**Kick-off: outdoor security patrol robot**

Guarding companies and port operators can't fill their night shifts. They lease equipment by the fleet and judge it by its hours on duty. We will build them a four-wheeled robot that patrols yards by itself, shows the control room what it sees by day and in the dark, and lets a visitor talk to a guard over a touch screen.

- **Volume:** 120 a year.
- **Size:** at most 850 mm wide, 1,600 mm high and 130 kg. It turns round in a 1.4 m aisle.
- **Driving:** 1.5 m/s, 30 mm kerbs, and 15° ramps up to 10 m long, where it must also stay parked without power. Two people can push a dead robot.
- **Energy:** 8 hours at 225 W average, from 48 V. Customers' docks give 54.6 V and 15 A through sprung contacts on 36 mm centres, 80 to 100 mm above the floor. A flat or stopped robot must still charge.
- **Environment:** outdoors, -20 to 60 °C, rain to IP54.
- **Awareness:** it detects people all round, with no blind sector wider than 12°. Standing still, it knows its heading to 2°.
- **Cameras:** one zoom and one thermal module, each 50 x 60 x 112 mm. Their lenses stay at least 1.1 m up, look from straight down to straight up, turn without limit, and follow someone who walks past 2 m away at 1.5 m/s.
- **Safety:** an emergency stop to ISO 13850. Touching anything with the base also stops the robot.
- **Service:** one fitter changes the battery or the computer within 30 minutes, with the cameras left in place.

It must cost us no more than 22,000 euros to build, with 40,000 euros for all tooling. We are a sheet-metal and machining shop, and two fitters will assemble it.

**Design reasoning**

**1. What the limits ask of one wheel**

I size for the full 130 kg: 1,275 N, or 319 N a wheel. With 2% rolling resistance, a 15° ramp asks 1,275 x (0.259 + 0.02) = 356 N. On 200 mm tyres that is 8.9 N m for each of four driven wheels. Parked there, each brake holds 8.3 N m.

At a 30 mm kerb a wheel must lift its load about the edge: 319 N x 71 mm = 22.8 N m. Its own 18 N m peak, plus 180 N of push from the other axle on a 70 mm lever, gives 30.6 N m.

**2. Turning round in the aisle**

- *Two driven wheels and castors* need 17.8 N m each on the ramp, with 18 N m at peak. That leaves no margin.
- *Skid steering* drags the tyres sideways. At 590 mm wheelbase and 436 mm track it asks about 0.7 x 319 x 295/218 = 302 N a tyre, and the tyre grips with 223 N.
- *Four steered hub wheels* win. Set at 53.5°, they turn the robot on the spot.

The hub motors are bought: 7 N m rated, 18 N m peak, with a 12 N m spring brake and a hand-release lever for pushing.

Each kingpin stands over the middle of its tyre, so drive forces don't steer the wheel. A 9 N m servo turns it through 20, 44 and 40 teeth: 18 N m before losses, 15 N m counted. Turning a standing tyre asks roughly 223 N x 20 mm = 4.5 N m. The idler moves the servo 148 mm out, clear of the turning tyre. A direct 20:40 pair would put it at 60 mm, inside the tyre's swing. The steering gear's hub is 38 mm across, which leaves 3.4 mm over its keyway; 34 mm would leave only 1.4 mm.

**3. Keeping four wheels on the ground**

Each aluminium carrier slides on two 5/8 inch posts, in a plane 134 mm from the kingpin. That offset loads each of four bushes with 319 x 134/108.6/2 = 197 N. Plain bushes at a friction of 0.15 would resist with 118 N, two thirds of the 179 N or so that the two springs give. I take sealed ball bushes rated at 2,000 N, behind scraper rings. Travel is 20 mm up and 10 mm down, and ends on rubber and polyurethane rings.

**4. Eight hours, low in the frame**

The patrol takes 225 x 8 = 1,800 Wh. A 48 V, 45 Ah pack holds 2,160 Wh, and 90% of it lasts 8.6 h. It lies between the wheels, with its top 295 mm above the floor, and slides out sideways. The mass limit leaves room for a frame of welded steel tube, which costs less than an aluminium one.

The charging contacts lie under the tail at 89 mm. They reach the battery through their own 20 A fuse, ahead of the main fuse and contactor, so a dead robot charges.

**5. A gap for the scanner**

A scanner on top would block the cameras' upward view. Two at opposite corners would see past everything, but the cost target speaks against the second. One lidar therefore sits in a gap between base and tower, about 525 mm up, and four struts carry the tower round it. A 60 mm wide strut some 370 mm away hides about 9°.

Each strut has two 15.88 mm square aluminium legs. I allow 35 kg above them and a 3 g jolt: 257 N x 202 mm = 52 N m, over 1,334 mm³ of section, is 39 MPa.

**6. A tower that people talk to**

The front wall leans back 22°, so the screen, centred 904 mm up, faces both a standing adult and someone seated. The large covers are 3 mm vacuum-formed ASA, the lamp band 2.5 mm polycarbonate. Injection tools of this size would use up the tooling budget.

Two satellite antennas stand 555 mm apart on printed arms. A relative error of 10 mm then turns the heading by 1°.

**7. Cameras that turn without end**

One camera hangs on each side of a housing, on a common cross tube. Both in one box on one side would hang all their weight off the pan axis. Both axes use a hollow 80:1 strain wave reducer behind a 48:32 belt, 120:1 in all, rated 7.8 N m. If the cameras' estimated 5.2 kg hung 20 mm off the axis, tilt would need 1.0 N m. The person walking past asks 43°/s, and pan gives 60°/s. A slip ring carries power, the stop rail and Ethernet. The tilt motor has a brake.

**8. Stopping when touched**

At 2 m/s the robot holds 260 J, and 24 mm of rubber would stop it with some 11 kN. So at speed it must stop before it touches anyone, and the rubber serves at creep speed. Safety edges run round the base, and hollow corner blocks press ribbon switches. Edges and stop button drop two force-guided relays in series. These open the contactor and close the wheel and tilt brakes.

**9. Water and moving leads**

The base is open below, so the electrical units on its bed are sealed. The tower has gaskets and IP54 filters. Gaskets in the head, the safety box and the computer tray close on steel spacers, which set their squeeze.

Each wheel lead lies in a free loop round its kingpin: steering bends it and doesn't twist it. It passes no hole, so a wheel changes with its plug on. Two conduits climb the rear struts.

**Making 120 a year**

- Frame: sawn tube, laser-cut and folded sheet, turned studs; welded and powder-coated.
- Base walls: two identical halves in 1.9 mm aluminium, folded and rolled. Each slides off sideways.
- Wheel corners: four sets of the same parts. Carriers are milled, pins and sleeves turned, gears hobbed.
- Head: housings sawn from extrusions, end covers investment-cast, plates milled.
- Large covers: vacuum-formed, with draft and open undersides. Small ones are printed.
- Bought: motors, reducers, bearings, seals, battery, electronics, sensors, safety edges.

**Assembly**

1. Weld and coat the frame; fit electrics, wheel arches and safety box.
2. Build the four corners on the bench, stand them on the bed, and bolt the spring bridges over them.
3. Fit wheels, lidar and deck.
4. Stand up the conduits and bolt on the struts, then floor plate and mast with their electronics; pull the leads through.
5. Bond the covers on a bench and lower them over the mast.
6. Build the head on a bench and bolt it on.
7. Raise the computer on its tray from below; close the hatch.
8. Slide in the battery, then fit wall halves and lid halves. Steps 7 and 8 reverse for service.

**Check against the brief**

- Width: met, 752 mm. Height: met, 1,400 mm on patrol and about 1,450 mm with the cameras straight up.
- Mass: to be weighed. The estimate is 100 kg; a sum of the pieces comes nearer 114 kg.
- Aisle: met, the corners swing within 1.13 m.
- Speed: not shown yet. 1.5 m/s asks 143 rpm of a 200 mm tyre, which must be checked against the hub motor's curve under load.
- Ramp: met for the 10 m asked, which take 10 s at 1 m/s. The 8.9 N m at 130 kg, or 7.8 N m at 114 kg, is over the 7 N m rating and under the peak, so a long hill would overheat the motors. Parking: met, 12 against 8.3 N m.
- Kerb: met by calculation; wet grip to be tested.
- Pushing: to be tested; each brake has its lever.
- Running time: met by a new pack in mild weather, 8.6 h. Once 8% of its capacity is gone it falls short of 8 h, and ageing or -20 °C takes more than that. It needs a larger pack with a heater, which the model lacks, and then a test at -20 °C.
- Dock and flat charging: met above freezing, with contacts on 36 mm centres, 89 mm up, and 15 A through the 20 A fuse. Colder lithium cells must be warmed first.
- Rain and temperature: to be tested.
- Blind sectors: met, about 9° each at the lidar's height, but there are four. Beams that look up 15° meet the struts nearer in, and lose about 11°.
- Heading: to be tested.
- Cameras: met for height, travel and speed. The lenses stay about 1.2 m up even when they look straight down; tilt reaches 90° both ways, and pan is endless at 60°/s. Straight down, though, the robot's own tower fills the view. A question to the buyer: how close to the robot must the cameras see the ground?
- Emergency stop: open. The only button stands on the rear deck, about 0.4 m up and hard to reach from the front; ISO 13850 advises 0.6 to 1.7 m. Buttons must be added on the tower, and the performance level of the circuit with its one contactor worked out, before it is tested. Contact stop: missed in part. Edges and blocks sense a touch only from about 110 to 135 mm above the floor, so a bar that overhangs them meets bare wall. Contact also protects only at creep speed. Before release, foam safety bumpers as high as the wall must replace the edges and blocks, the corner lamps must move off the wall, and safety-rated outdoor scanners that see out past the foam must drop the same two relays before the robot reaches anyone at speed; whether the 22,000 euros bear both has to be worked out. The model doesn't have these changes yet: it still shows the edges, the blocks and the corner lamps on the wall, and has neither the foam bumpers nor the safety-rated scanners.
- Service time: to be tested.
- Volume: not shown. 120 a year leaves the two fitters under half a week for each robot, so their hours must be added up.
- Cost and tooling: not costed; parts, labour and tools must be priced against both limits before release. Formed covers, the steel frame, one lidar and repeated parts serve them.

One weak spot stays. Left and right plugs of one kind can still be crossed. They must get coded housings before release; until then the function test must catch that, also after each repair.

design.py (build123d, millimetres) builds the pieces and their assembly, and ends with product, the parts list, where each made piece names the folder of its shop programs. Part 1 of 7:

FILE: design.py
"""Outdoor patrol robot: four steered hub wheels, a lidar gap, a tower with a screen and a pan-tilt camera head.

x points forward, y to the robot's left, z up from the floor under the middle of the base.
"""

import math
from functools import cache

from build123d import *


# ---------------------------------------------------------------- wheels and steering
WHEEL_X, WHEEL_Y = 295, 218
TYRE_D, TYRE_W, RIM_D, STATOR_D = 200, 60, 150, 130
AXLE_Z = TYRE_D / 2
AXLE_D, AXLE_FLATS, AXLE_END = 14, 10, 62  # M14 x 1.5
FORK_T, FORK_R, FORK_GAP, FORK_W, FORK_NOSE = 6.35, 8, 76, 64, 18
CROWN_Z = 228  # top of the fork
FORK_SCREWS = [(x, y) for x in (-19, 19) for y in (-13, 13)]
LEAD_D, LEAD_CLIP, CLIP_RISE = 6, (11, -56), 4  # the motor lead climbs the inner cheek in a P-clip
CROWN_CLIP, CROWN_CLIP_HEADING, RIB_CLIP, CLIP_SPACER = (26, 24), 26, 61, 6  # between these clips it loops round the kingpin
LOOP_Z, LOOP = CROWN_Z + CLIP_SPACER + CLIP_RISE, [(65, 17, 90), (-58, 49, 232)]  # places and headings; steering bends its 300 mm to R38 at the least, and doesn't twist them
RELEASE_L, RELEASE_W = 55, 10  # the brake's hand lever
PIN_FLANGE_D, PIN_FLANGE_T, PIN_SPIGOT_D, PIN_BORE, PIN_PLUG = 56, 8, 24, 15, (-4, 8)  # kingpin
PIN_SEAL_D, PIN_D, ENCODER_BORE = 30, 25, 20
CARRIER_Z, CARRIER_H, CARRIER_PLATE, CARRIER_R, CARRIER_BOSS, CARRIER_RIB = 239, 50, 10, 48, 31, 10
CARRIER_TOP = CARRIER_Z + CARRIER_H
CARRIER_RIM, CARRIER_PAD, RIB_Z = 4.5, 37, LOOP_Z + CLIP_RISE + CLIP_SPACER  # the plate is thin where it only bears the cover
BEARING_D, BEARING_W, CUP_W, BEARING_LAND, BEARING_LIP = 47, 15, 11.5, 7, 41  # 32005, back to back on a land
CUP_SEAT_D = BEARING_D - 0.02  # the cups are pressed in (N7)
LOWER_BEARING_Z = CARRIER_Z + 10
LAND_Z = LOWER_BEARING_Z + BEARING_W
UPPER_BEARING_Z = LAND_Z + BEARING_LAND
BEARING_TOP = UPPER_BEARING_Z + BEARING_W
MODULE, GEAR_TEETH, IDLER_TEETH, PINION_TEETH, GEAR_FACE, BACKLASH = 2, 40, 44, 20, 12, 0.15
GEAR_Z = CARRIER_TOP + 2
GEAR_TOP = GEAR_Z + GEAR_FACE
IDLER_X = -MODULE * (GEAR_TEETH + IDLER_TEETH) / 2
SERVO_X = IDLER_X - MODULE * (IDLER_TEETH + PINION_TEETH) / 2
SERVO_FLANGE, SERVO_PILOT, SERVO_PCD, SERVO_SHAFT, SERVO_L = 60, 50, 70, 14, 125  # 60 mm planetary flange
SERVO_Z, SERVO_SINK = CARRIER_TOP - CARRIER_PLATE, 5.2
IDLER_PIN_D, IDLER_BEARING_D, IDLER_BEARING_W, IDLER_SHOULDER = 12, 28, 8, 2  # 6001
KEY_W, KEY_L, KEY_DEPTH, KEY_Z = 6, 12, 3.5, BEARING_TOP + 7.5  # DIN 6885 A
PINION_KEY, PINION_KEY_TO, GEAR_KEY_TO = 5, 9.3, 15.3
STEER, STOP_ANGLE, STOP_R, STOP_PIN, STOP_DEPTH = 90, 95, 30, 6, 6
NUT_H, ENCODER_D, ENCODER_H, READER_H, READER_SCREWS = 7, 34, 10, 11, [(-28, -8), (-28, 8)]
ENCODER_Z = GEAR_TOP + NUT_H + 1
READER_POSTS, READER_POST_L, BRACKET_T, BRACKET_PLAY = [(-39.5, -25), (-39.5, 25)], 17, 4.76, 1  # the reader's bracket spans the gears' mesh
BRACKET_Z = CARRIER_TOP + READER_POST_L
READER_TOP = BRACKET_Z + BRACKET_T + READER_H
COVER_H, COVER_WALL, COVER_GAP, COVER_NOSE, COVER_WAIST = 38, 2.5, 2, 31, 36  # gear cover
READER_LEAD, READER_GROMMET = -46, (6, 2.5)  # its place in the cover; hole and bore
COVER_SCREWS = [(-40, -39), (-40, 39), (SERVO_X - 33, 0)]

# ---------------------------------------------------------------- suspension
POST_BACK, POST_SPAN, POST_D, POST_BORE, POST_THREAD = 134, 54, 15.875, 6.35, 16  # 5/8 inch hollow shafting
POSTS = [(-POST_BACK, -POST_SPAN), (-POST_BACK, POST_SPAN)]
POST_X = WHEEL_X - POST_BACK
BUMP, DROOP = 20, 10
SLEEVE_D, SLEEVE_CORE, SLEEVE_FLANGE_D, SLEEVE_FLANGE_T, SLEEVE_BOSS = 33, 27, 39, 4, 21
BUSH_D, BUSH_L, BUSH_DEPTH, SCRAPER_L = 28.575, 38.1, 45, 6.35  # linear ball bush 5/8 x 1 1/8 x 1 1/2 inch, behind a scraper ring in the same bore
SEAT_D, SEAT_BORE, SEAT_T, SEAT_RIM = 35, 17.5, 1.52, 2  # a steel washer under the spring and the bump stop; the sleeve's rim centres both
REBOUND_D, REBOUND_H, BUFFER_D = 32, 12, 24
SPRING_D, SPRING_WIRE, SPRING_COILS, SPRING_FREE = 34, 3.5, 7, 85
DAMPER_AT, DAMPER_D, DAMPER_L, DAMPER_LUG = (-174, POST_SPAN), 18, 110, 11

# ---------------------------------------------------------------- frame
BED_Z, BED_T = 109, 2.28  # top of the bed plate
BED_SPINE, BED_WING, BED_LIP, BED_LIP_L, BED_CORNER = 103, 182, 24, 240, 2
RAIL_W, RAIL_H, UPRIGHT_W, RAIL_WALL, LIGHT_WALL = 38.1, 19.05, 25.4, 1.5, 1.2
CLINCH_HOLE = 6.4  # clinch nuts M5
KEEL_Y, KEEL_L, UPRIGHT_L = 82, 800, 213
UPRIGHT_MID, TAPPING_HOLE = BED_Z + RAIL_H + UPRIGHT_L / 2, 3.2
SIDE_Y, SIDE_L, SIDE_UPRIGHT_X = 317, 780, 112
END_X, END_L = 378, 660
STUD_D, STUD_H, STUD_THREAD = 25, 25, 18
SIDE_Z = BED_Z + UPRIGHT_L
END_Z = SIDE_Z + RAIL_H
BRIDGE_Z = END_Z + STUD_H  # underside of the spring bridges
BRIDGE_W, BRIDGE_H, BRIDGE_L, BRIDGE_T = 58, 20, 668, 3.04
BRIDGE_SLOTS = [(-WHEEL_Y, 66), (-100, 80), (0, 40), (100, 80), (WHEEL_Y, 66)]
FOOT_Z = END_Z + RAIL_H + STUD_H
POST_L = BRIDGE_Z - BED_Z
SLEEVE_Z = BED_Z + REBOUND_H + DROOP
SPRING_Z = CARRIER_TOP + SLEEVE_FLANGE_T
SPRING_FITTED = BRIDGE_Z - SPRING_Z
ARCH_Y, ARCH_T, ARCH_H, ARCH_FOOT, ARCH_NOTCH = KEEL_Y + UPRIGHT_W / 2, 0.91, 175, 20, (152, 116)  # wheel arches; the carrier moves in the notch
ARCH_FEET, ARCH_SCREW_Z = [(BED_WING - 11, y) for y in (130, 310)], (-35, 35)
ARCH_CLIP = (250, 272)  # x and z of the motor lead, where it climbs out of the wheel well
BATTERY_L, BATTERY_W, BATTERY_H = 180, 320, 165
BATTERY_POLES = [(x, -135) for x in (-55, 55)]
TRAY_T, TRAY_H = 1.52, 14
BATTERY_Z = BED_Z + RAIL_H + TRAY_T
CLAMP_X, CLAMP_T = 103, 2.28
PLATE_X, PLATE_L, PLATE_W, PLATE_T = 240, 236, 116, 4.76  # equipment plates
PLATE_SCREWS = [(x, y) for x in (-108, 108) for y in (-48, 48)]
DRIVER_L, DRIVER_W, DRIVER_H = 150, 97, 33
DRIVER_SCREWS = [(x, y) for x in (-70, 70) for y in (-30, 30)]
BOX_L, BOX_W, BOX_H, BOX_WALL, BOX_EAR, BOX_LID_T = 156, 108, 46, 3, 5, 4.76  # the safety box hangs on end between the rear uprights
BOX_CORNERS = [(x, y) for x in (-72, 72) for y in (-48, 48)]
BOX_FEET, BOX_VENT = [(x, y) for x in (-60, 60) for y in (-KEEL_Y, KEEL_Y)], (-60, 0)
GLANDS = [(x, y) for y in (40, -40) for x in (-46, -23, 0, 23, 46)]  # one for each lead, in front of its socket
BOARD_T, SAFETY_L, SAFETY_W, SAFETY_Z = 1.6, 128, 96, 10
SAFETY_HOLES = [(x, y) for x in (-59, 59) for y in (-43, 43)]
CONVERTER_AT, CONTACTOR_AT, FUSE_AT, BUS_AT, CHARGER_AT = (-48, -258), (48, -258), (0, -326), (0, -186), (-400, 0)
SMALL_FUSE_AT, CHARGE_FUSE_AT, PRECHARGE_AT = (100, -240), (-100, -240), (6, -258)
EARS_X, EARS_Y = [(-45, 0), (45, 0)], [(0, -45), (0, 45)]  # the two screws of the small electric units
BAY_SCREWS = [(x + u, y + v) for (x, y), ears in ((CONVERTER_AT, EARS_Y), (CONTACTOR_AT, EARS_Y), (FUSE_AT, EARS_X), (BUS_AT, EARS_X), (SMALL_FUSE_AT, EARS_Y), (CHARGE_FUSE_AT, EARS_Y), (PRECHARGE_AT, EARS_Y)) for u, v in ears]

# ---------------------------------------------------------------- base shell, lid and lidar
BASE_X, BASE_Y, NOSE_X, NOSE_Y, BASE_CORNER = 402, 352, 444, 136, 25
SHELL_T, SEAM_GAP = 1.9, 0.25
EDGE_BREAK = 0.3  # on the cut edges of walls, deck, bed and battery tray
DECK_Z, HUMP_X, DECK_SLOPE = 402, 120, 7
FACET = math.degrees(math.atan2(NOSE_X - BASE_X, BASE_Y - NOSE_Y))  # the facets beside the nose lean back by this
FACET_L = math.hypot(NOSE_X - BASE_X, BASE_Y - NOSE_Y)
OPENING_X, OPENING_Y, OPENING_R, COAMING = (-228, 264), 268, 110, (6, 8)
DECK_POSTS, DECK_POST_D, DECK_PAD_Y = [(x, y) for y in (308, -308) for x in (-70, 70)], 12.7, 150  # under the lid
SIDE_LUG_X, SEAM_LUG_Y, LUG_T, LUG_HOLE, LUG_END = 230, 125, 3.04, 20, 17  # the wall halves unscrew from below
WALL_STUD_D, WALL_STUD_H, WALL_THREAD, WALL_PIN = 18, 20, 15, (10, 16)  # their upper lugs float in grommets on shoulder screws, ISO 7379
WALL_GAP, WALL_SEAL = 3, (6, 10, 1.8)  # under the deck, for the weldments' scatter; width, height and squeeze of the seal behind it
BED_LUG, BED_LUG_IN, SIDE_SCREW_X, NOSE_SCREW_Y = 30, 21, 145, 70  # their lower edge stands on lugs on the bed
BED_HOLE, BED_WASHER = 10, (20, 5.3, 3)  # a lug may lie 2.5 off its place; a thick washer bridges the hole
SHELL_Z = BED_Z + LUG_T
EDGE_Z, EDGE_H, EDGE_OUT = 122, 16, 11  # bumper edge
NOSE_LEAD_Y, FACET_LEAD = -80, FACET_L - 20  # the ends of a wall half's chain of edges
BLOCK_RUN, BLOCK_OUT, BLOCK_H, BLOCK_TAB, BLOCK_TAB_T, BLOCK_SCREW = 62, 24, 27, 154, 4, (42, 144)
BLOCK_END_R, BLOCK_EDGE_R = 14, 8
BLOCK_SKIN, BLOCK_RIB, BLOCK_HOLE, RIBBON_RUN, RIBBON_W, RIBBON_T = 4, 3, 7, 50, 14, 4  # a rib in the block presses a ribbon switch
LENS_Z, LENS_H, LENS_SIDE, LENS_FRONT, LENS_TIP, LENS_T = 291, 24, 105, 155, 28, 1.5
LED_AT, LED_L, LED_H = 80, 80, 12
STOP_BUTTON_AT, MAIN_SWITCH_AT = (-338, 150), (-338, -150)
LID_PLAN = [(312, 125), (302, 212), (246, 303), (120, 326), (-120, 326), (-246, 303), (-292, 228)]  # the tail ends just ahead of the conduits
LID_RIM, LID_FOOT, LID_TOP, LID_CROWN, LID_WALL, LID_LIP = 15.3, 45, 74, 1100, 3, 1.5
LID_FACETS = [((0,), 290, -6, 30), ((180,), 258, -6, 30), ((90, 270), 306, 15, 22), ((50, 130, 230, 310), 335, -2, 35)]  # headings, distance and height of the foot, slope
GUTTER_W, GUTTER_T, GUTTER_GROOVE, GUTTER_START = 20, 6, (10, 3.5), 75  # under the seam of the lid's halves
RIDGE_HEADING, RIDGE_END, RIDGE_W, RIDGE_Z, RIDGE_SLOPE = 39, 335, 92, 40, 7.5
KNOB_HOLE, KNOBS = 7.5, [(215, -287), (215, 287), (-272, -95), (-272, 95)]
STAND_T, STAND_W, STAND_TOP, STAND_FOOT = 3.04, 110, 70, POST_X - 9  # lidar stand
LEAD_HOLE, LID_OPENING = 24, 143
STAND_Z = DECK_Z + LID_TOP - LID_WALL - 1
STAND_SCREWS = [(x, y) for x in (-POST_X - 8, POST_X + 8) for y in (-40, 40)]
LIDAR_D, LIDAR_H, LIDAR_BAND, LIDAR_BASE_D, LIDAR_BASE_T, LIDAR_PCD = 109, 86, (21, 66), 136, 9.53, 88
LIDAR_Z = STAND_Z + LIDAR_BASE_T
BASE_PCD, BASE_BORE = 123, 70  # four screws beside the lidar hold its base

# ---------------------------------------------------------------- struts
FEET = [(END_X, 255, 212), (END_X, -255, 148), (-END_X, 297, -38), (-END_X, -297, 38)]  # place, and the heading of the lean
LEG_T, STRUT_W, LEG_START, LEG_UPRIGHT, LEG_KNEE, LEG_LEAN, LEG_END = 15.88, 48, 14, 49, 86, 34, 216
FLOOR_TOP, FLOOR_T = 660, 4.76
FLOOR_Z = FLOOR_TOP - FLOOR_T
LEG_TOP = FLOOR_Z - FOOT_Z
LEG_Y, LEG_SCREW = (STRUT_W - LEG_T) / 2, 202
WEB_T, WEB_START, WEB_END = 3.04, 8, 186
TRIM_W, TRIM_WINDOW, TRIM_BACK, TRIM_FACE = 60, 32, -8, 21
BOSS_D, CAP_H = 48, 11
CONDUIT_D, CONDUIT_BORE, CONDUIT_FOOT, CONDUIT_GAP, CONDUIT_RUN_Z, CONDUIT_HEAD, CONDUIT_BEND = 25, 18, 82, 33, 583, 318, 36
CLIP_AT = (60, 135)  # along the lean, from the knee

# ---------------------------------------------------------------- tower: rows are half length, half width, height
GLUE = 0.075  # room for the adhesive at each rim
SKIRT_ROWS = [(289, 241, 641), (287, 239, 708), (237, 179, 731), (236, 178, 753)]
COLLAR_ROWS = [(244, 190, SKIRT_ROWS[3][2] + GLUE), (257, 205, 786)]
TOWER_ROWS = [COLLAR_ROWS[1], (147, 138, 1056)]
BAND_ROWS = [(143, 134, 1056), (124, 122, 1109)]
CAP_ROWS = [(124, 122, 1109), (100, 98, 1135)]
SKIRT_CORNER, NECK_CORNER, TOWER_CORNER, CAP_CORNER, EDGE_R = 26, 18, 22, 30, 5
SKIRT_WALL, COLLAR_WALL, TOWER_WALL, BAND_WALL, CAP_WALL = 3, 3, 3, 2.5, 3
NECK_OPENING, TOWER_OPENING, BAND_OPENING, CAP_OPENING = (205, 146), (100, 94), (98, 94), (82, 82)
BAND_NECK, STRAP_T, STRAP_LEG, STRAP_L = 8, 1.52, 12, (340, 440)  # laps that centre the cap and the tower and carry their adhesive
SKIRT_POSTS = [(x, y) for x in (-110, 110) for y in (-161, 161)]
SKIRT_POST = SKIRT_ROWS[3][2] - SKIRT_WALL - FLOOR_TOP
FRONT_LEAN = math.degrees(math.atan2(TOWER_ROWS[0][0] - TOWER_ROWS[1][0], TOWER_ROWS[1][2] - TOWER_ROWS[0][2]))
SIDE_LEAN = math.degrees(math.atan2(TOWER_ROWS[0][1] - TOWER_ROWS[1][1], TOWER_ROWS[1][2] - TOWER_ROWS[0][2]))
SCREEN_Z, SCREEN_W, SCREEN_H, SCREEN_T, SCREEN_BEZEL, VESA = 904, 272, 184, 27, 16, 75
SCREEN_PAD, SCREEN_FOAM, SCREEN_GAP, BACKING_T = 100, 3, 2, 3.04  # the foam frame as cut and as squeezed, and the plate that backs the wall under it
HATCH_Z, HATCH_OPENING, HATCH_LAP, HATCH_T, RIVET_HOLE, RIVET_HEAD = 900, (200, 180), 24, 1.9, 7, 1  # in the rear wall
HATCH_SCREWS = [(x, y) for x in (-114, 0, 114) for y in (-104, 0, 104) if x or y]
RANGER_Z, RANGER_W, RANGER_H, BEZEL_W, BEZEL_H, BEZEL_T = 674, 60, 21, 76, 38, 9
SIDE_CAMERA_Z, SIDE_CAMERA_D, PAD_W, PAD_T = 1010, 40, 56, 4
SHIELD_ROWS = [(1003, 34, 188), (1040, 53, 183), (1100, 78, 172)]  # height, half width, x of the face
SHIELD_TOP, SHIELD_POCKET = 1122, (52, 1018, 1090, 12)
SHIELD_BACK = 115  # its roof ends over the cap in a land 2.5 high
SHIELD_LEDGE = 37  # up its face
SHOULDER_Y, SHOULDER_Z, SHOULDER_X, SHOULDER_SIZE = 113, 1028, 170, (30, 60, 78)
ARM_ROOT, ARM_HEADING, ARM_REACH, ARM_W, ARM_TIP = (-125, 120), 141, 250, 24, 44
ARM_OUTLINE = [(-14, 58), (232, 52), (232, 31), (70, 11), (36, -48), (10, -40), (22, -8), (43, 17), (18, 46), (-14, 46)]
ARM_FOOT, ARM_SCREW_Z, COAX_HOLE, COAX_D = -39, (-14, -30), 6, 2.8
RING_CORD, RING_GROOVE, ANTENNA_RING, CAMERA_RING = 1.5, (2.1, 1.15), 15, 26  # O-rings under the radio antennas and side cameras
ANTENNA_D, ANTENNA_STUD, ANTENNA_BOLT, ANTENNA_SCREWS = 104, 15.875, 31.75, 72  # 5/8-11 x 1 1/4
JACK_AT, JACK_D, JACK_L, JACK_HOLE, TNC_L, ARM_TAPER = -22, 11.11, 10, 17, 41, 50  # the antenna's TNC jack, 7/16-28, stands in a hole through the arm
FLOOR_X, FLOOR_Y, FLOOR_CORNER, RIM_SEAL = 281, 233, 18.5, (6, 5, 2)  # the seal to the skirt: its bulb, and the depth and wall of its clip
HEAD_PLATE_Z, HEAD_PLATE_W, HEAD_PLATE_T, HEAD_BOLTS = 1139, 192, 9.53, 140
HEAD_SPIGOT, HEAD_POCKET, HEAD_PLATE_SCREWS = 2, (116, 54, 3), [(51, 51), (-51, -51)]  # it centres the pedestal and the slip ring
MAST_PLATE_W, MAST_FOOT, MAST_HEAD, MAST_W, MAST_WALL = 158, (178, 116), (44, 44), 25.4, 2
MAST_TOP = HEAD_PLATE_Z - HEAD_PLATE_T
SHELF_Z, SHELF_T = 850, 4.76
COMPUTER_AT, COMPUTER_SIZE, FAN_AT, SPEAKER_AT, STEP_DOWN_AT, TERMINALS_AT = (48, 0), (130, 170, 62), (-185, 0), (63, -178), (-30, 130), (-30, -126)
COMPUTER_FEET, BUFFER_H, LOW_TERMINALS_AT = [(x, y) for x in (-73, 73) for y in (-72, 72)], 15, (80, 125)
PORT_PITCH, PORT_H, PORT_COUNTS, PORT_SIZE, PLUG_SIZE = 22, 30, (7, 6), (12, 5, 8), (16, 10, 30)  # its sockets lie in its front and its back
COMPUTER_TRAY, COMPUTER_TRAY_T, FLOOR_OPENING, TRAY_FOAM = (302, 220), 2.28, (266, 184), 2.4  # it comes out downward with its plugs in
TRAY_SCREWS, TRAY_CLINCH = [(x, y) for x in (-105, 0, 105) for y in (-101, 101)] + [(x, y) for x in (-142, 142) for y in (-48, 48)], 5.4  # clinch nuts M4
FILTER_W, FILTER_PITCH, FILTER_BORE, FILTER_FLANGE, FILTER_MAT, OUTLET_AT = 125, 105, 108, 3, (116, 7), (120, 0)  # 120 mm fan filters, under the fan and under the tray
FAN_PITCH, SPEAKER_PITCH, BEACON_Y = 71.5, 63, 112
ROUTER_AT, RECEIVER_AT, RADIO_SIZE, RADIO_SCREWS = (52, 0), (-52, 0), (80, 120, 34), [(0, -67), (0, 67)]

# ---------------------------------------------------------------- head
PEDESTAL_Z = HEAD_PLATE_Z + HEAD_PLATE_T
PEDESTAL_D, PEDESTAL_W, PEDESTAL_FOOT, PEDESTAL_CONE, PEDESTAL_FLAT, NECK_D = 218, 160, 10, 170, 68, 128  # the foot is square, with turned corners
PEDESTAL_BORE, PEDESTAL_DECK, PAN_FACE_Z = 126, 8, 1200
PAN_SEAL, TUBE_BEARING = (90, 110, 8), (12, 21, 5)  # 6801
DAM_D, DAM_H, DAM_GROOVE = 116, 4, (106, 119)  # a labyrinth keeps rain and grit off the seal
SEAM_Z, TILT_Z, TILT = 1213, 1316, 5
HOUSE_X, HOUSE_Y, HOUSE_LOW, HOUSE_EAVE, HOUSE_RIDGE, HOUSE_CORNER = 65, 88, -71, 66, 82, 8
HOUSE_SIDE, HOUSE_FLOOR, HOUSE_ROOF = 10, 8, 4
GASKET_SHEET, GASKET_T, SPACER_D = 2, 1.6, 7  # as cut, and as squeezed down to a steel spacer on each screw
HATCH_FOAM, CAP_FOAM = 1.5, 6  # as cut
HOUSE_Z = TILT_Z + HOUSE_LOW
HOUSE_SCREWS, VENT_AT = [(y, z) for y in (-80, 80) for z in (-63, 58)] + [(0, 73)], (0, -53)
NOSE_OUT, NOSE_EDGE, NOSE_BAND, NOSE_RIM, NOSE_WALL = 35, 9, (-36, 38), 3, 3.5  # the covers' swell
COLLAR_PCD, COLLAR_BORE = 108, 82
DRIVE_OD, DRIVE_FLANGE, DRIVE_PCD, DRIVE_BODY, DRIVE_DEPTH, DRIVE_OUT, DRIVE_IN = 74, 7, 64, 54, 26, 19, 32.5  # strain wave unit 14
OUTPUT_D, OUTPUT_PCD, INPUT_D, INPUT_PCD, DRIVE_BORE, DRIVE_RATIO = 45, 34, 27, 20.5, 14, 80
BELT_PITCH, BELT_W, BIG_TEETH, SMALL_TEETH, BELT_C, BELT_AT = 2, 6, 48, 32, 54.76, 41.5  # GT2 belt of 95 teeth
CLAMP_RING_T, BELT_SLOT, DRIVE_SINK = 6, 4, 3.5  # each drive is built and tensioned on the bench, and screwed in from outside
HEX_M, HEX_PITCH, HEX_L, HEX_STUD, HEX_AF, HEX_DEPTH = 3, 0.5, 50, 6, 5.5, 6  # the motor plate's standoffs
MOTOR_PLATE_AT = CLAMP_RING_T + HEX_L
MOTOR_PLATE_T, STEPPER_W, STEPPER_PITCH, STEPPER_PILOT = 3.04, 42, 31, 22  # NEMA 17
PAN_SEAT_Z = PAN_FACE_Z + DRIVE_OUT
TILT_SEAT_Y = HOUSE_Y - HOUSE_SIDE - DRIVE_FLANGE
SLIP_SLEEVE = (9, 8)  # diameter and length
TUBE_D, TUBE_BORE, TUBE_L, TUBE_SCREWS, TUBE_COLLAR = 12, 7, 107, [(0, -12), (0, 12)], (30, 7)
SLIP_D, SLIP_FLANGE, SLIP_PCD = 22, 44, 35
MOTOR_FACE = MOTOR_PLATE_AT + MOTOR_PLATE_T
TUBE_TOP = PAN_SEAT_Z + MOTOR_FACE + TUBE_COLLAR[1]
PAN_MOTOR_L, TILT_MOTOR_L = 48, 68
SHAFT_D, SHAFT_WALL, SHAFT_END, HUB_BOSS_D, HUB_BOSS = 12.7, 2, 110, 24, 16
SHAFT_FLAT, FLAT_W, SHAFT_WINDOWS, WINDOW_L, WINDOW_W, SET_SCREW_AT = 5.75, 7, (-16, -44), 18, 7.5, 11
HUB_KEY, HUB_KEY_FLOOR, HUB_KEY_TO = 3, 5.15, 8.3  # DIN 6885 B 3 x 3 x 16, set shallow in the tube
TILT_BEARING, TILT_SEAL, FACE_SEAL = (25, 37, 7), (25, 40, 7), (60, 80, 7)  # 6805
TILT_RANGE, TILT_STOP_R, TILT_STOP_DEPTH, TILT_PIN, TILT_PIN_L = 90, 46, 6, 8, 18
PIN_GRIP = 0.02  # the dowels' holes are reamed so much under size
HEAD_BOARD_L, HEAD_BOARD_W, HEAD_BOARD_Z = 129.5, 150, 43
HEAD_SOCKETS = [(-52, -62), (-35, -62), (-18, -62), (46, -62), (46, 62), (28, 62), (-52, 62), (-31, 62)]
CAMERA_Y, CAMERA_W, CAMERA_INNER, CAMERA_OUTER, CAMERA_CORNER = 94, 112, 67, 54, 23
CAMERA_REAR, CAMERA_FRONT, CAMERA_WALL, CAMERA_SIDE, CAMERA_RIB = -102, 104, 3, 7, 11
CAMERA_PAD, CAMERA_WEB = 56, 4  # the inner flank is thick only along the hub
CAMERA_SCREWS = [(8, -57), (8, 57), (98, -43), (98, 43)]
FACE_T, FACE_RECESS, BACK_T, WINDOW_Y, GLASS_T = 12, 3, 4.76, 57, 3
ZOOM_GLASS_D, THERMAL_GLASS_D, PLUG_D = 66, 60, 42
SUN_GAP, SUN_T, SUN_L, SUN_HEM, SUN_CORNER, SUN_SCREWS = 3, 1.52, 224, -32, 10, (-68, 52)
WIPER_AT, WIPER_L, WIPER_SWEEP, LIGHT_SENSOR_AT = (20, 37), 76, 80, (24, 40)
LEAF_T, LEAF_W, LEAF_ROOT, LEAF_TIP, LEAF_KINKS, BLADE_START = 0.46, 7, 11, 8.8, (9, 41), 20.5  # the wiper's arm is a leaf spring; heights over the glass
SLED_T, SLED_W, SLED_L, MODULE_H = 2.28, 50, 110, 60
SLED_SCREWS, MODULE_SCREWS = [(WINDOW_Y - 15, -43), (WINDOW_Y + 15, -43)], [(-40, 0), (-90, 0)]

PITCH = {3: 0.5, 4: 0.7, 5: 0.8, 6: 1, 8: 1.25, 10: 1.5, 12: 1.5}
CLEAR = {3: 3.4, 4: 4.5, 5: 5.5, 6: 6.6, 8: 9, 10: 11}
UP = (Align.CENTER, Align.CENTER, Align.MIN)
CUT = Mode.SUBTRACT


# ================================================================ features that many pieces use
def tan(degrees):
    return math.tan(math.radians(degrees))


def polar(r, degrees):
    return r * math.cos(math.radians(degrees)), r * math.sin(math.radians(degrees))


def circle_of(d, count, start=0):
    return [polar(d / 2, start + 360 * k / count) for k in range(count)]


def square_of(pitch):
    return [(x, y) for x in (-pitch / 2, pitch / 2) for y in (-pitch / 2, pitch / 2)]


def about(centre, points):
    return [(centre[0] + x, centre[1] + y) for x, y in points]


def rounds(d, z0, z1, at=((0, 0),), mode=Mode.ADD):
    """Upright cylinders in the part being built."""
    with Locations(*[(x, y, z0) for x, y in at]):
        Cylinder(d / 2, z1 - z0, align=UP, mode=mode)


def slab(x0, x1, y0, y1, z0, z1, mode=Mode.ADD):
    with Locations((x0, y0, z0)):
        Box(x1 - x0, y1 - y0, z1 - z0, align=Align.MIN, mode=mode)


def circles(d, at, mode=CUT):
    with Locations(*at):
        Circle(d / 2, mode=mode)


def tapped(m, depth, z, at, way=-1):
    """Blind threads from the level z, with the tap drill three pitches deeper."""
    for d, deep in ((m, depth), (m - PITCH[m], depth + 3 * PITCH[m])):
        rounds(d, *sorted((z, z + way * deep)), at, CUT)


def contour(points):
    """Diameters and heights of a turned outline; a third number chamfers that corner."""
    out = []
    for k, (d, z, *edge) in enumerate(points):
        for other in (points[k - 1], points[(k + 1) % len(points)]) if edge else ():
            run = math.hypot((other[0] - d) / 2, other[1] - z)
            out.append((d + (other[0] - d) * edge[0] / run, z + (other[1] - z) * edge[0] / run))
        out += [] if edge else [(d, z)]
    return out


def half_section(points):
    with BuildSketch(Plane.XZ) as section:
        Polygon(*[(d / 2, z) for d, z in contour(points)])
    return section.sketch


def turned(points):
    with BuildPart() as piece:
        revolve(half_section(points), Axis.Z)
    return piece.part


def ring(outside, bore, height, edge=0.3):
    return turned([(outside, 0, edge), (outside, height, edge), (bore, height, edge), (bore, 0, edge)])


def beside(points, distance):
    """The open polyline that runs at this distance to the left of the points."""
    normals = [Vector(a[1] - b[1], b[0] - a[0]).normalized() for a, b in zip(points, points[1:])]
    pairs = zip([normals[0], *normals], [*normals, normals[-1]])
    return [tuple(Vector(p) + (m + n) * (distance / (1 + m.dot(n))))[:2] for p, (m, n) in zip(points, pairs)]


def strip(points, radius, thickness, plane=Plane.XY):
    """Section of a folded sheet: one face runs through the points, the other lies to their left; the radii are the inner ones."""
    radii = radius if isinstance(radius, list) else [radius] * (len(points) - 2)
    left = [(b[0] - a[0]) * (c[1] - b[1]) > (b[1] - a[1]) * (c[0] - b[0]) for a, b, c in zip(points, points[1:], points[2:])]
    other = beside(points, thickness)
    with BuildSketch(plane) as section:
        with BuildLine():
            FilletPolyline(*points, radius=[r + thickness * turn for r, turn in zip(radii, left)])
            FilletPolyline(*other, radius=[r + thickness * (not turn) for r, turn in zip(radii, left)])
            Line(points[0], other[0])
            Line(points[-1], other[-1])
        make_face()
    return section.sketch


def edges_broken(blank, welded=lambda edge: False):
    """Chamfers a panel's outline and windows on both faces; round holes and butt-welded edges stay square."""
    with BuildPart() as panel:
        add(blank)
        normals = {}
        for face in panel.faces():
            for edge in face.edges():
                normals.setdefault(edge, []).append(face.normal_at(edge @ 0.5))
        chamfer([edge for edge, pair in normals.items() if pair[0].get_angle(pair[-1]) > 45 and edge.length > 1.1 * BED_T and not edge.is_closed and not welded(edge)], EDGE_BREAK)
    return panel.part


def gasket(outline):
    """Drawn as it is cut, so that it stands into the two faces that squeeze it."""
    with BuildPart() as sheet:
        extrude(Pos(Z=GASKET_T / 2) * outline, GASKET_SHEET / 2, both=True)
    return sheet.part


def foam_seal(outline, thickness):
    """It sticks to z = 0, and is drawn as it is cut: a third of it stands into the face that squeezes it."""
    with BuildPart() as sheet:
        extrude(outline, thickness)
    return sheet.part


def square_tube(width, height, wall, length):
    with BuildPart() as tube:
        with BuildSketch():
            RectangleRounded(width, height, 1.5 * wall)
            RectangleRounded(width - 2 * wall, height - 2 * wall, 0.5 * wall, mode=CUT)
        extrude(amount=length)
    return tube.part


def frustum(low, high, corner, inset=0, below=0, above=0):
    """A pyramid's stump between two rows with round corners, its sides moved in by inset, and run on past the rows."""
    with BuildPart() as stump:
        slab(-600, 600, -600, 600, low[2] - below, high[2] + above)
        for heading in (0, 90, 180, 270):
            k = heading // 90 % 2
            side = Plane((*polar(low[k], heading), low[2]), z_dir=(*polar(high[2] - low[2], heading), low[k] - high[k]))
            split(bisect_by=side.offset(-inset), keep=Keep.BOTTOM)
        fillet([e for e in stump.edges() if abs(e.tangent_at(0).Z) > 0.1], corner - inset)
    return stump.part


def from_row(row, rows):
    return [(x, y, z - row[2]) for x, y, z in rows]


# ================================================================ places on the skin
def on_deck(x, y, up=0):
    """On the deck's upper face, z square to it."""
    lean = DECK_SLOPE * math.copysign(abs(x) > HUMP_X, x)
    return Location((x, y, DECK_Z - max(abs(x) - HUMP_X, 0) * tan(DECK_SLOPE)), (0, lean, 0)) * Pos(0, 0, up)


def on_wall(sx, sy, facet, run, z):
    """Outside the base wall, run from the corner (sx, sy) along the side or the facet; z points out, y up."""
    along = Vector(*polar(1, FACET - 90)) if facet else Vector(-1, 0)
    out = Vector(*polar(1, FACET)) if facet else Vector(0, 1)
    at, out = Vector(BASE_X, BASE_Y) + along * run, Vector(sx * out.X, sy * out.Y)
    return Plane((sx * at.X, sy * at.Y, z), (-out.Y, out.X, 0), out).location


def on_tower(heading, z, across=0):
    """Outside the tower's front (0), left (90), rear (180) or right (270) wall; z points out, y up the wall."""
    k, lean = (1, SIDE_LEAN) if heading % 180 else (0, FRONT_LEAN)
    out = TOWER_ROWS[0][k] - (z - TOWER_ROWS[0][2]) * tan(lean)
    return Rot(Z=heading) * Plane((out, across, z), (0, 1, 0), (1, 0, tan(lean))).location


def at_foot(k):
    return Location((*FEET[k][:2], FOOT_Z), (0, 0, FEET[k][2]))


def at_arm(side):
    return Location((ARM_ROOT[0], side * ARM_ROOT[1], TOWER_ROWS[1][2]), (0, 0, side * ARM_HEADING))


LEAN = Plane((LEG_UPRIGHT, 0, LEG_KNEE), (tan(LEG_LEAN), 0, 1), (-1, 0, tan(LEG_LEAN)))  # a strut's slope: x up it, z outward
RANGER = Plane((SKIRT_ROWS[0][0] - 1, 0, RANGER_Z), (0, 1, 0), (1, 0, 2 / (SKIRT_ROWS[1][2] - SKIRT_ROWS[0][2]))).location
HATCH = on_tower(180, HATCH_Z)
CORNERS = [(1, 1), (1, -1), (-1, 1), (-1, -1)]
DRIVE_SCREWS, STANDOFFS = circle_of(DRIVE_PCD, 8, 22.5), circle_of(DRIVE_PCD, 4, 45)


# ================================================================ base shell
BASE_PLAN = [(NOSE_X, NOSE_Y), (BASE_X, BASE_Y), (-BASE_X, BASE_Y), (-NOSE_X, NOSE_Y)]


def under_deck(up, z=0):
    """All that lies below the deck's upper face, raised by up; the hump lies at the level z."""
    far = NOSE_X + 20
    low = z - (far - HUMP_X) * tan(DECK_SLOPE)
    with BuildPart() as room:
        with BuildSketch(Plane.XZ):
            Polygon(*beside([(-far, low), (-HUMP_X, z), (HUMP_X, z), (far, low)], up), (far, z - 400), (-far, z - 400))
        extrude(amount=far, both=True)
    return room.part


def wall_path():
    last = Vector(BASE_PLAN[3]) + (Vector(BASE_PLAN[2]) - Vector(BASE_PLAN[3])).normalized() * SEAM_GAP
    return [(NOSE_X, SEAM_GAP - NOSE_Y), *BASE_PLAN[:3], (last.X, last.Y)]


def base_wall_blank():
    """Half of the wall, which slides off sideways; the seams lie in two creases of the nose and tail. The bed alone sets its height."""
    with BuildPart() as wall:
        extrude(strip(wall_path(), [2, BASE_CORNER - SHELL_T, BASE_CORNER - SHELL_T], SHELL_T), DECK_Z - SHELL_Z, dir=(0, 0, 1))
        add(under_deck(-SHELL_T - WALL_GAP, DECK_Z - SHELL_Z), mode=Mode.INTERSECT)
        for sx in (-1, 1):
            with Locations(on_wall(sx, 1, True, LED_AT, LENS_Z + LENS_H / 2 - SHELL_Z)):
                Box(LED_L + 2, LED_H + 2, 10, mode=CUT)
            with Locations(*[on_wall(sx, 1, facet, BLOCK_SCREW[0], BLOCK_SCREW[1] - SHELL_Z) for facet in (False, True)]):
                Cylinder(CLINCH_HOLE / 2, 10, mode=CUT)
        with Locations(on_wall(-1, 1, True, FACET_LEAD, EDGE_Z - SHELL_Z), Location((NOSE_X, NOSE_LEAD_Y, EDGE_Z - SHELL_Z), (0, 90, 0))):
            Cylinder(3, 10, mode=CUT)  # the safety edges' leads
    return wall.part


def make_base_wall():
    return edges_broken(base_wall_blank())


def make_wall_seal():
    """Stuck under the deck's edge; a wall half closes on its flank, at whatever height it stands."""
    wide, high, squeeze = WALL_SEAL
    corner = BASE_CORNER - SHELL_T + squeeze - wide
    with BuildPart() as seal:
        extrude(strip(beside(wall_path(), SHELL_T - squeeze), [2, corner, corner], wide), 80, dir=(0, 0, -1))
        add(under_deck(-SHELL_T), mode=Mode.INTERSECT)
        add(under_deck(-SHELL_T - high), mode=CUT)
    return seal.part


def make_side_lug():
    with BuildPart() as lug:
        with BuildSketch() as outline:
            with Locations((0, -LUG_END)):
                Rectangle(40, BASE_Y - SHELL_T - SIDE_Y + LUG_END, align=(Align.CENTER, Align.MIN))
            fillet(outline.vertices().group_by(Axis.Y)[0], 8)
            Circle(LUG_HOLE / 2, mode=CUT)
        extrude(amount=LUG_T)
    return lug.part


def make_bed_lug():
    """Welded under the wall's edge; a screw from below draws it down on the bed."""
    with BuildPart() as lug:
        with BuildSketch() as outline:
            with Locations((0, BED_LUG_IN)):
                Rectangle(BED_LUG, BED_LUG, align=(Align.CENTER, Align.MAX))
            fillet(outline.vertices().group_by(Axis.Y)[0], 5)
            Circle(CLINCH_HOLE / 2, mode=CUT)
        extrude(amount=LUG_T)
    return lug.part


def make_seam_lug():
    """Welded to the free end of one wall half; its edge backs the end of the other."""
    crease = Vector(beside([(NOSE_X, 0), *BASE_PLAN[:2]], SHELL_T)[1]) - Vector(END_X, SEAM_LUG_Y)
    near, far = [crease + Vector(*polar(run, 90 + FACET)) for run in (2, 36)]
    outline = [(-LUG_END, -LUG_END), (crease.X - 0.3, -LUG_END), (crease.X - 0.3, crease.Y - 2), (near.X, near.Y), (far.X, far.Y), (-LUG_END, LUG_END)]
    with BuildPart() as lug:
        with BuildSketch():
            Polygon(*[(x, -y) for x, y in outline[::-1]])
            Circle(LUG_HOLE / 2, mode=CUT)
        extrude(amount=LUG_T)
    return lug.part


def make_deck_pad():
    """Stands on an end rail just under the deck, and backs it when the stop button is struck or someone leans on it."""
    with BuildPart() as pad:
        Box(30, 90, 20, align=UP)
        split(bisect_by=Plane(Pos(-END_X, 0, -END_Z - RAIL_H) * on_deck(END_X, 0, -SHELL_T - 0.3)), keep=Keep.BOTTOM)
    return pad.part


def conduit_foot(k):
    return tuple((at_foot(k) * Pos(CONDUIT_FOOT, 0, 0)).position)[:2]


def deck_opening(grow=0):
    with BuildSketch(Plane.XY.offset(-60)) as window:
        with Locations((sum(OPENING_X) / 2, 0)):
            RectangleRounded(OPENING_X[1] - OPENING_X[0] + 2 * grow, 2 * (OPENING_Y + grow), OPENING_R + grow)
    return window.sketch


def make_deck_coaming():
    """Stuck round the deck's opening; water that creeps under the lid runs past it and off the deck."""
    with BuildPart() as coaming:
        extrude(deck_opening(COAMING[0]), 80)
        extrude(deck_opening(), 80, mode=CUT)
        add(under_deck(COAMING[1]), mode=Mode.INTERSECT)
        add(under_deck(0), mode=CUT)
    return coaming.part


def deck_half(end):
    """The deck is cut and creased as two horseshoes, which are welded at the flanks and ground flush."""
    low = -(NOSE_X - HUMP_X) * tan(DECK_SLOPE)
    with BuildPart() as deck:
        extrude(strip([(NOSE_X, low), (HUMP_X, 0), (-HUMP_X, 0), (-NOSE_X, low)], 2, SHELL_T, Plane.XZ), BASE_Y + 1, both=True)
        with BuildSketch(Plane(Pos(Z=-DECK_Z) * on_deck(end * NOSE_X, 0))) as plan:  # the rim is square to the sloping sheet
            Polygon(*[((turn * x - end * NOSE_X) / math.cos(math.radians(DECK_SLOPE)), turn * y) for turn in (1, -1) for x, y in BASE_PLAN])
            fillet([v for v in plan.vertices() if abs(v.Y) > NOSE_Y + 1], BASE_CORNER)
        extrude(amount=40, both=True, mode=Mode.INTERSECT)
        extrude(deck_opening(), 80, mode=CUT)
        for d, places in ((STUD_D + 5, [f[:2] for f in FEET]), (8.7, KNOBS), (CLEAR[6], DECK_POSTS), (22.3, [STOP_BUTTON_AT, MAIN_SWITCH_AT]), (CONDUIT_D + 1.5, [conduit_foot(2), conduit_foot(3)])):
            with Locations(*[Pos(Z=-DECK_Z) * on_deck(*p) for p in places]):
                Cylinder(d / 2, 10, mode=CUT)
        split(bisect_by=Plane.YZ, keep=Keep.TOP if end > 0 else Keep.BOTTOM)
    return deck.part


def on_deck_seam(edge):
    return abs(edge.center().X) < 0.01


def make_front_deck():
    return edges_broken(deck_half(1), on_deck_seam)


def make_rear_deck():
    return edges_broken(deck_half(-1), on_deck_seam)


LID_OUTLINE = LID_PLAN + [(x, -y) for x, y in LID_PLAN[::-1]]


def lid_crown(inset):
    with BuildPart() as crown:
        with Locations((0, 0, LID_TOP + 2.8 - LID_CROWN)):
            Sphere(LID_CROWN - inset, rotation=(90, 0, 0))
        slab(-NOSE_X, NOSE_X, -NOSE_X, NOSE_X, -8 - inset, LID_TOP - inset, Mode.INTERSECT)
        for headings, reach, z, slope in LID_FACETS:
            for way in headings:
                split(bisect_by=Plane((*polar(reach, way), z), z_dir=(*polar(tan(slope), way), 1)).offset(-inset), keep=Keep.BOTTOM)
        add(lid_footprint(inset + 8), mode=Mode.INTERSECT)
    return crown.part


def lid_body(inset):
    """The lid's outside, or its inside: a rim, a faceted crown and four ridges that point at the struts."""
    with BuildPart() as rim:
        with BuildSketch(Plane.XY.offset(-LID_FOOT)) as plan:
            Polygon(*LID_OUTLINE)
            offset(amount=2 - inset, kind=Kind.INTERSECTION)
        extrude(amount=LID_FOOT + 30, taper=3)
        add(under_deck(LID_RIM - inset), mode=Mode.INTERSECT)
        fillet([e for f in rim.faces() if f.normal_at().Z > 0.9 for e in f.edges() if abs(e.center().Y) > 1 or abs(e.center().X) > 2 * HUMP_X], 4 - 0.75 * inset)
    with BuildPart() as ridge:
        with BuildSketch(Plane.XY.offset(-20)):
            with Locations((RIDGE_END / 2 + 40, 0)):
                RectangleRounded(RIDGE_END - 70 - 2 * inset, RIDGE_W + 8 - 2 * inset, 14 - inset)
        extrude(amount=LID_TOP + 20, taper=4)
        split(bisect_by=Plane((RIDGE_END, 0, RIDGE_Z), z_dir=(tan(RIDGE_SLOPE), 0, 1)).offset(-inset), keep=Keep.BOTTOM)
        split(bisect_by=Plane.XY.offset(LID_TOP - 6 - inset), keep=Keep.BOTTOM)
        fillet([e for e in ridge.edges() if e.center().Z > RIDGE_Z - 10 and e.center().X > 150 and abs(e.tangent_at(0.5).Z) < 0.3], 7 - inset)
    with BuildPart() as body:
        add([rim.part, lid_crown(inset)])
        add([Rot(Z=way) * ridge.part for way in (RIDGE_HEADING, -RIDGE_HEADING, 180 - RIDGE_HEADING, 180 + RIDGE_HEADING)])
    return body.part


def lid_footprint(inset):
    with BuildPart() as prism:
        with BuildSketch():
            Polygon(*LID_OUTLINE)
            offset(amount=-inset, kind=Kind.INTERSECTION)
        extrude(amount=LID_TOP + 10, both=True)
    return prism.part


def lid_half(side):
    """The lid is parted through the lidar's opening, so that each half slides out sideways between two struts."""
    with BuildPart() as lid:
        add(under_deck(0.1 + LID_WALL))
        add(lid_footprint(-LID_LIP), mode=Mode.INTERSECT)  # what the router leaves of the flange
        add(lid_body(0))
        add(lid_body(LID_WALL), mode=CUT)
        add(under_deck(0.1), mode=CUT)
        rounds(LID_OPENING, 0, LID_TOP + 1, mode=CUT)
        with Locations(*[Pos(Z=-DECK_Z) * on_deck(*p, LID_RIM) for p in KNOBS]):
            Cylinder(KNOB_HOLE / 2, 12, mode=CUT)
        split(bisect_by=Plane((0, side * SEAM_GAP, 0), z_dir=(0, side, 0)))
    return lid.part


def make_left_deck_lid():
    return lid_half(1)


def make_right_deck_lid():
    return lid_half(-1)


def lid_gutter(end):
    """Glued under the right half's edge; it bears the left half, and leads what the seam lets in out over the coaming."""
    far, wide, deep = OPENING_X[end > 0] + end * 2 * COAMING[0], *GUTTER_GROOVE
    with BuildPart() as groove:
        slab(*sorted((end * (GUTTER_START + 6), end * NOSE_X)), -wide / 2, wide / 2, -LID_FOOT, LID_TOP)
        add(lid_crown(LID_WALL + deep), mode=CUT)
    with BuildPart() as gutter:
        slab(*sorted((0, far)), -GUTTER_W / 2, GUTTER_W / 2, -LID_FOOT, LID_TOP)
        add(lid_crown(LID_WALL + GLUE), mode=Mode.INTERSECT)
        add([lid_crown(LID_WALL + GUTTER_T), groove.part], mode=CUT)
        split(bisect_by=Plane((end * GUTTER_START, 0, STAND_Z - DECK_Z), z_dir=(end * (STAND_Z - BRIDGE_Z), 0, STAND_FOOT - STAND_TOP)))
    return gutter.part


def make_front_gutter():
    return lid_gutter(1)


def make_rear_gutter():
    return lid_gutter(-1)


def round_corner(side, front):
    """The wall's outer face round the front left corner, from the side to the facet, about the corner's own origin."""
    return [(-side, 0), (0, 0), polar(front, FACET - 90)]


HALF_TURN = (90 - FACET) / 2
POCKET_END = polar(BLOCK_RUN - BLOCK_SKIN, 90 + HALF_TURN)[1]


def block_path(run):
    """The wall's outer face round a corner, with x along the corner's bisector."""
    return [polar(run, 90 + HALF_TURN), (0, 0), polar(run, -90 - HALF_TURN)]


def block_band(run, out, z0, z1):
    with BuildPart() as band:
        extrude(strip(block_path(run), BASE_CORNER, out, Plane.XY.offset(z0)), z1 - z0, dir=(0, 0, 1))
    return band.part


def block_hollow():
    """A channel for the ribbon switch, and two pockets that leave a rib over it."""
    half = (RIBBON_W + 1) / 2
    with BuildPart() as hollow:
        add(block_band(BLOCK_RUN, BLOCK_OUT - BLOCK_SKIN, -half, half))
        slab(-BLOCK_RUN, BLOCK_RUN, -POCKET_END, POCKET_END, -half, half, Mode.INTERSECT)
        slab(-BLOCK_RUN, BLOCK_RUN, -BLOCK_RUN, BLOCK_RUN, -BLOCK_RIB / 2, BLOCK_RIB / 2, CUT)
        add(block_band(BLOCK_RUN + 1, RIBBON_T + 0.3, -half, half))
    return hollow.part

def block_outside():
    with BuildPart() as block:
        add(block_band(BLOCK_RUN, BLOCK_OUT, -BLOCK_H / 2, BLOCK_H / 2))
        outer = beside(block_path(BLOCK_RUN), BLOCK_OUT)
        fillet([e for e in block.edges().filter_by(Axis.Z) if min(math.dist(tuple(e.center())[:2], p) for p in (outer[0], outer[2])) < 1], BLOCK_END_R)
        fillet([e for e in block.edges() if abs(abs(e.center().Z) - BLOCK_H / 2) < 0.01 and wall_distance(e.position_at(0.5)) > 2], BLOCK_EDGE_R)
        add(block_band(BLOCK_RUN - BLOCK_EDGE_R, BLOCK_TAB_T, 0, BLOCK_TAB - EDGE_Z))
    return block.part


def at_block(sx, sy):
    return Location((sx * BASE_X, sy * BASE_Y, EDGE_Z), (0, 0, sy * (90 - sx * HALF_TURN)))


def make_corner_block():
    """A hollow rubber buffer. Its rim is glued to the wall, and its tab hangs on two screws."""
    with BuildPart() as block:
        add(block_outside())
        add(block_hollow(), mode=CUT)
        with Locations(*[at_block(1, 1).inverse() * on_wall(1, 1, facet, *BLOCK_SCREW) for facet in (False, True)]):
            Cylinder(BLOCK_HOLE / 2, 12, mode=CUT)
    return block.part


def make_ribbon_switch():
    return block_band(RIBBON_RUN, RIBBON_T, -RIBBON_W / 2, RIBBON_W / 2)


def wall_distance(p):
    """How far a point near the corner's origin lies outside the wall."""
    return max(p.dot(Vector(*polar(1, side * HALF_TURN))) for side in (-1, 1))


def corner_lens(side):
    with BuildPart() as lens:
        extrude(strip(round_corner(LENS_SIDE, LENS_FRONT), BASE_CORNER, LENS_T), LENS_H, dir=(0, 0, 1))
        along = Vector(*polar(1, FACET - 90))
        split(bisect_by=Plane(along * (LENS_FRONT - 2), z_dir=along * LENS_H + Vector(0, 0, LENS_TIP)), keep=Keep.BOTTOM)
        if side < 0:
            mirror(about=Plane.XZ, mode=Mode.REPLACE)
    return lens.part


def make_left_lens():
    return corner_lens(1)


def make_right_lens():
    return corner_lens(-1)


def edge_section(plane):
    """The safety edge: a hollow rubber D."""
    with BuildSketch(plane) as section:
        Rectangle(EDGE_OUT, EDGE_H, align=(Align.MIN, Align.CENTER))
        fillet(section.vertices().group_by(Axis.X)[-1], 6)
        circles(5, [(6.5, 0)])
    return section.sketch


EDGE_START = BLOCK_RUN + 0.5


def make_side_edge():
    with BuildPart() as edge:
        extrude(edge_section(Plane.YZ), BASE_X - EDGE_START, both=True)
    return edge.part


def make_facet_edge():
    """It ends at the wall's seam; x runs along the facet from the corner, and z points out."""
    with BuildPart() as edge:
        extrude(edge_section(Plane((EDGE_START, 0, 0), (0, 0, 1), (-1, 0, 0))), FACET_L - SEAM_GAP - EDGE_START, dir=(1, 0, 0))
        rounds(5.6, -4, 3.5, [(FACET_LEAD, 0)])  # the lead's moulded bush
    return edge.part


def make_end_edge():
    """From the wall's seam over the nose and one facet."""
    tip = Vector(BASE_X - NOSE_X, BASE_Y) + Vector(*polar(EDGE_START, FACET - 90))
    with BuildPart() as edge:
        with BuildLine() as path:
            FilletPolyline((0, SEAM_GAP - NOSE_Y), (0, NOSE_Y), (tip.X, tip.Y), radius=2 + SHELL_T)
        sweep(edge_section(Plane(path.line @ 0, (1, 0, 0), (0, -1, 0))), path.line)
        with Locations(Location((0, NOSE_LEAD_Y, 0), (0, 90, 0))):
            rounds(5.6, -4, 3.5)
    return edge.part


# ================================================================ struts
def leg_section(plane, grow=0):
    top = LEG_TOP - LEG_T / 2
    middle = [(LEG_START, LEG_T / 2), (LEG_UPRIGHT, LEG_T / 2), (LEG_UPRIGHT, LEG_KNEE), (LEG_UPRIGHT + (top - LEG_KNEE) * tan(LEG_LEAN), top), (LEG_END, top)]
    return strip(beside(middle, -LEG_T / 2 - grow), [14 - grow, 16 - grow, 12 - grow], LEG_T + 2 * grow, plane)


def make_strut_leg():
    with BuildPart() as leg:
        extrude(leg_section(Plane.XZ), LEG_T / 2, both=True)
        rounds(8, LEG_TOP - LEG_T, LEG_TOP, [(LEG_SCREW, 0)], CUT)
    return leg.part


def make_strut_foot():
    with BuildPart() as foot:
        with BuildSketch():
            Circle(STRUT_W / 2)
            Rectangle(STRUT_W, STRUT_W, align=(Align.MIN, Align.CENTER))
            split(bisect_by=Plane.YZ.offset(LEG_START), keep=Keep.BOTTOM)
            Circle(12 / 2, mode=CUT)
        extrude(amount=LEG_T)
    return foot.part


def tongue(width, end):
    with BuildSketch() as outline:
        with Locations((WEB_START, 0)):
            Circle(width / 2)
            Rectangle(end - WEB_START, width, align=(Align.MIN, Align.CENTER))
    return outline.sketch


def make_strut_web():
    with BuildPart() as web:
        extrude(tongue(STRUT_W - 4, WEB_END), WEB_T)
    return web.part


def make_strut_trim():
    """The U that frames the web and covers the legs' flanks."""
    with BuildPart() as trim:
        extrude(Pos(Z=TRIM_BACK) * tongue(TRIM_W, 230), TRIM_FACE - TRIM_BACK)
        extrude(Pos(Z=TRIM_BACK) * tongue(TRIM_WINDOW, 240), TRIM_FACE - TRIM_BACK, mode=CUT)
        fillet([e for e in trim.edges().group_by(Axis.Z)[-1] if e.center().X < 220], 5.5)
        extrude(Pos(Z=TRIM_BACK) * tongue(STRUT_W + 0.6, 240), LEG_T / 2 + WEB_T - TRIM_BACK, mode=CUT)
        slab(-40, WEB_START, -STRUT_W / 2 - 0.3, STRUT_W / 2 + 0.3, TRIM_BACK, LEG_T / 2 + 0.4, CUT)
        slab(-40, -5, -TRIM_W, TRIM_W, TRIM_BACK, LEG_T / 2 + 0.4, CUT)
        split(bisect_by=Plane(LEAN.location.inverse() * Pos(Z=SKIRT_ROWS[0][2] - FOOT_Z - 1)), keep=Keep.BOTTOM)
    return trim.part


def make_foot_cap():
    with BuildPart() as cap:
        Cylinder(BOSS_D / 2 - 1, CAP_H, align=UP)
        fillet(cap.edges().group_by(Axis.Z)[-1], 5)
        rounds(20, 0, 7, mode=CUT)
        slab(LEG_START + 8, BOSS_D, -BOSS_D, BOSS_D, 0, 3, CUT)  # clears the legs' welds
    return cap.part
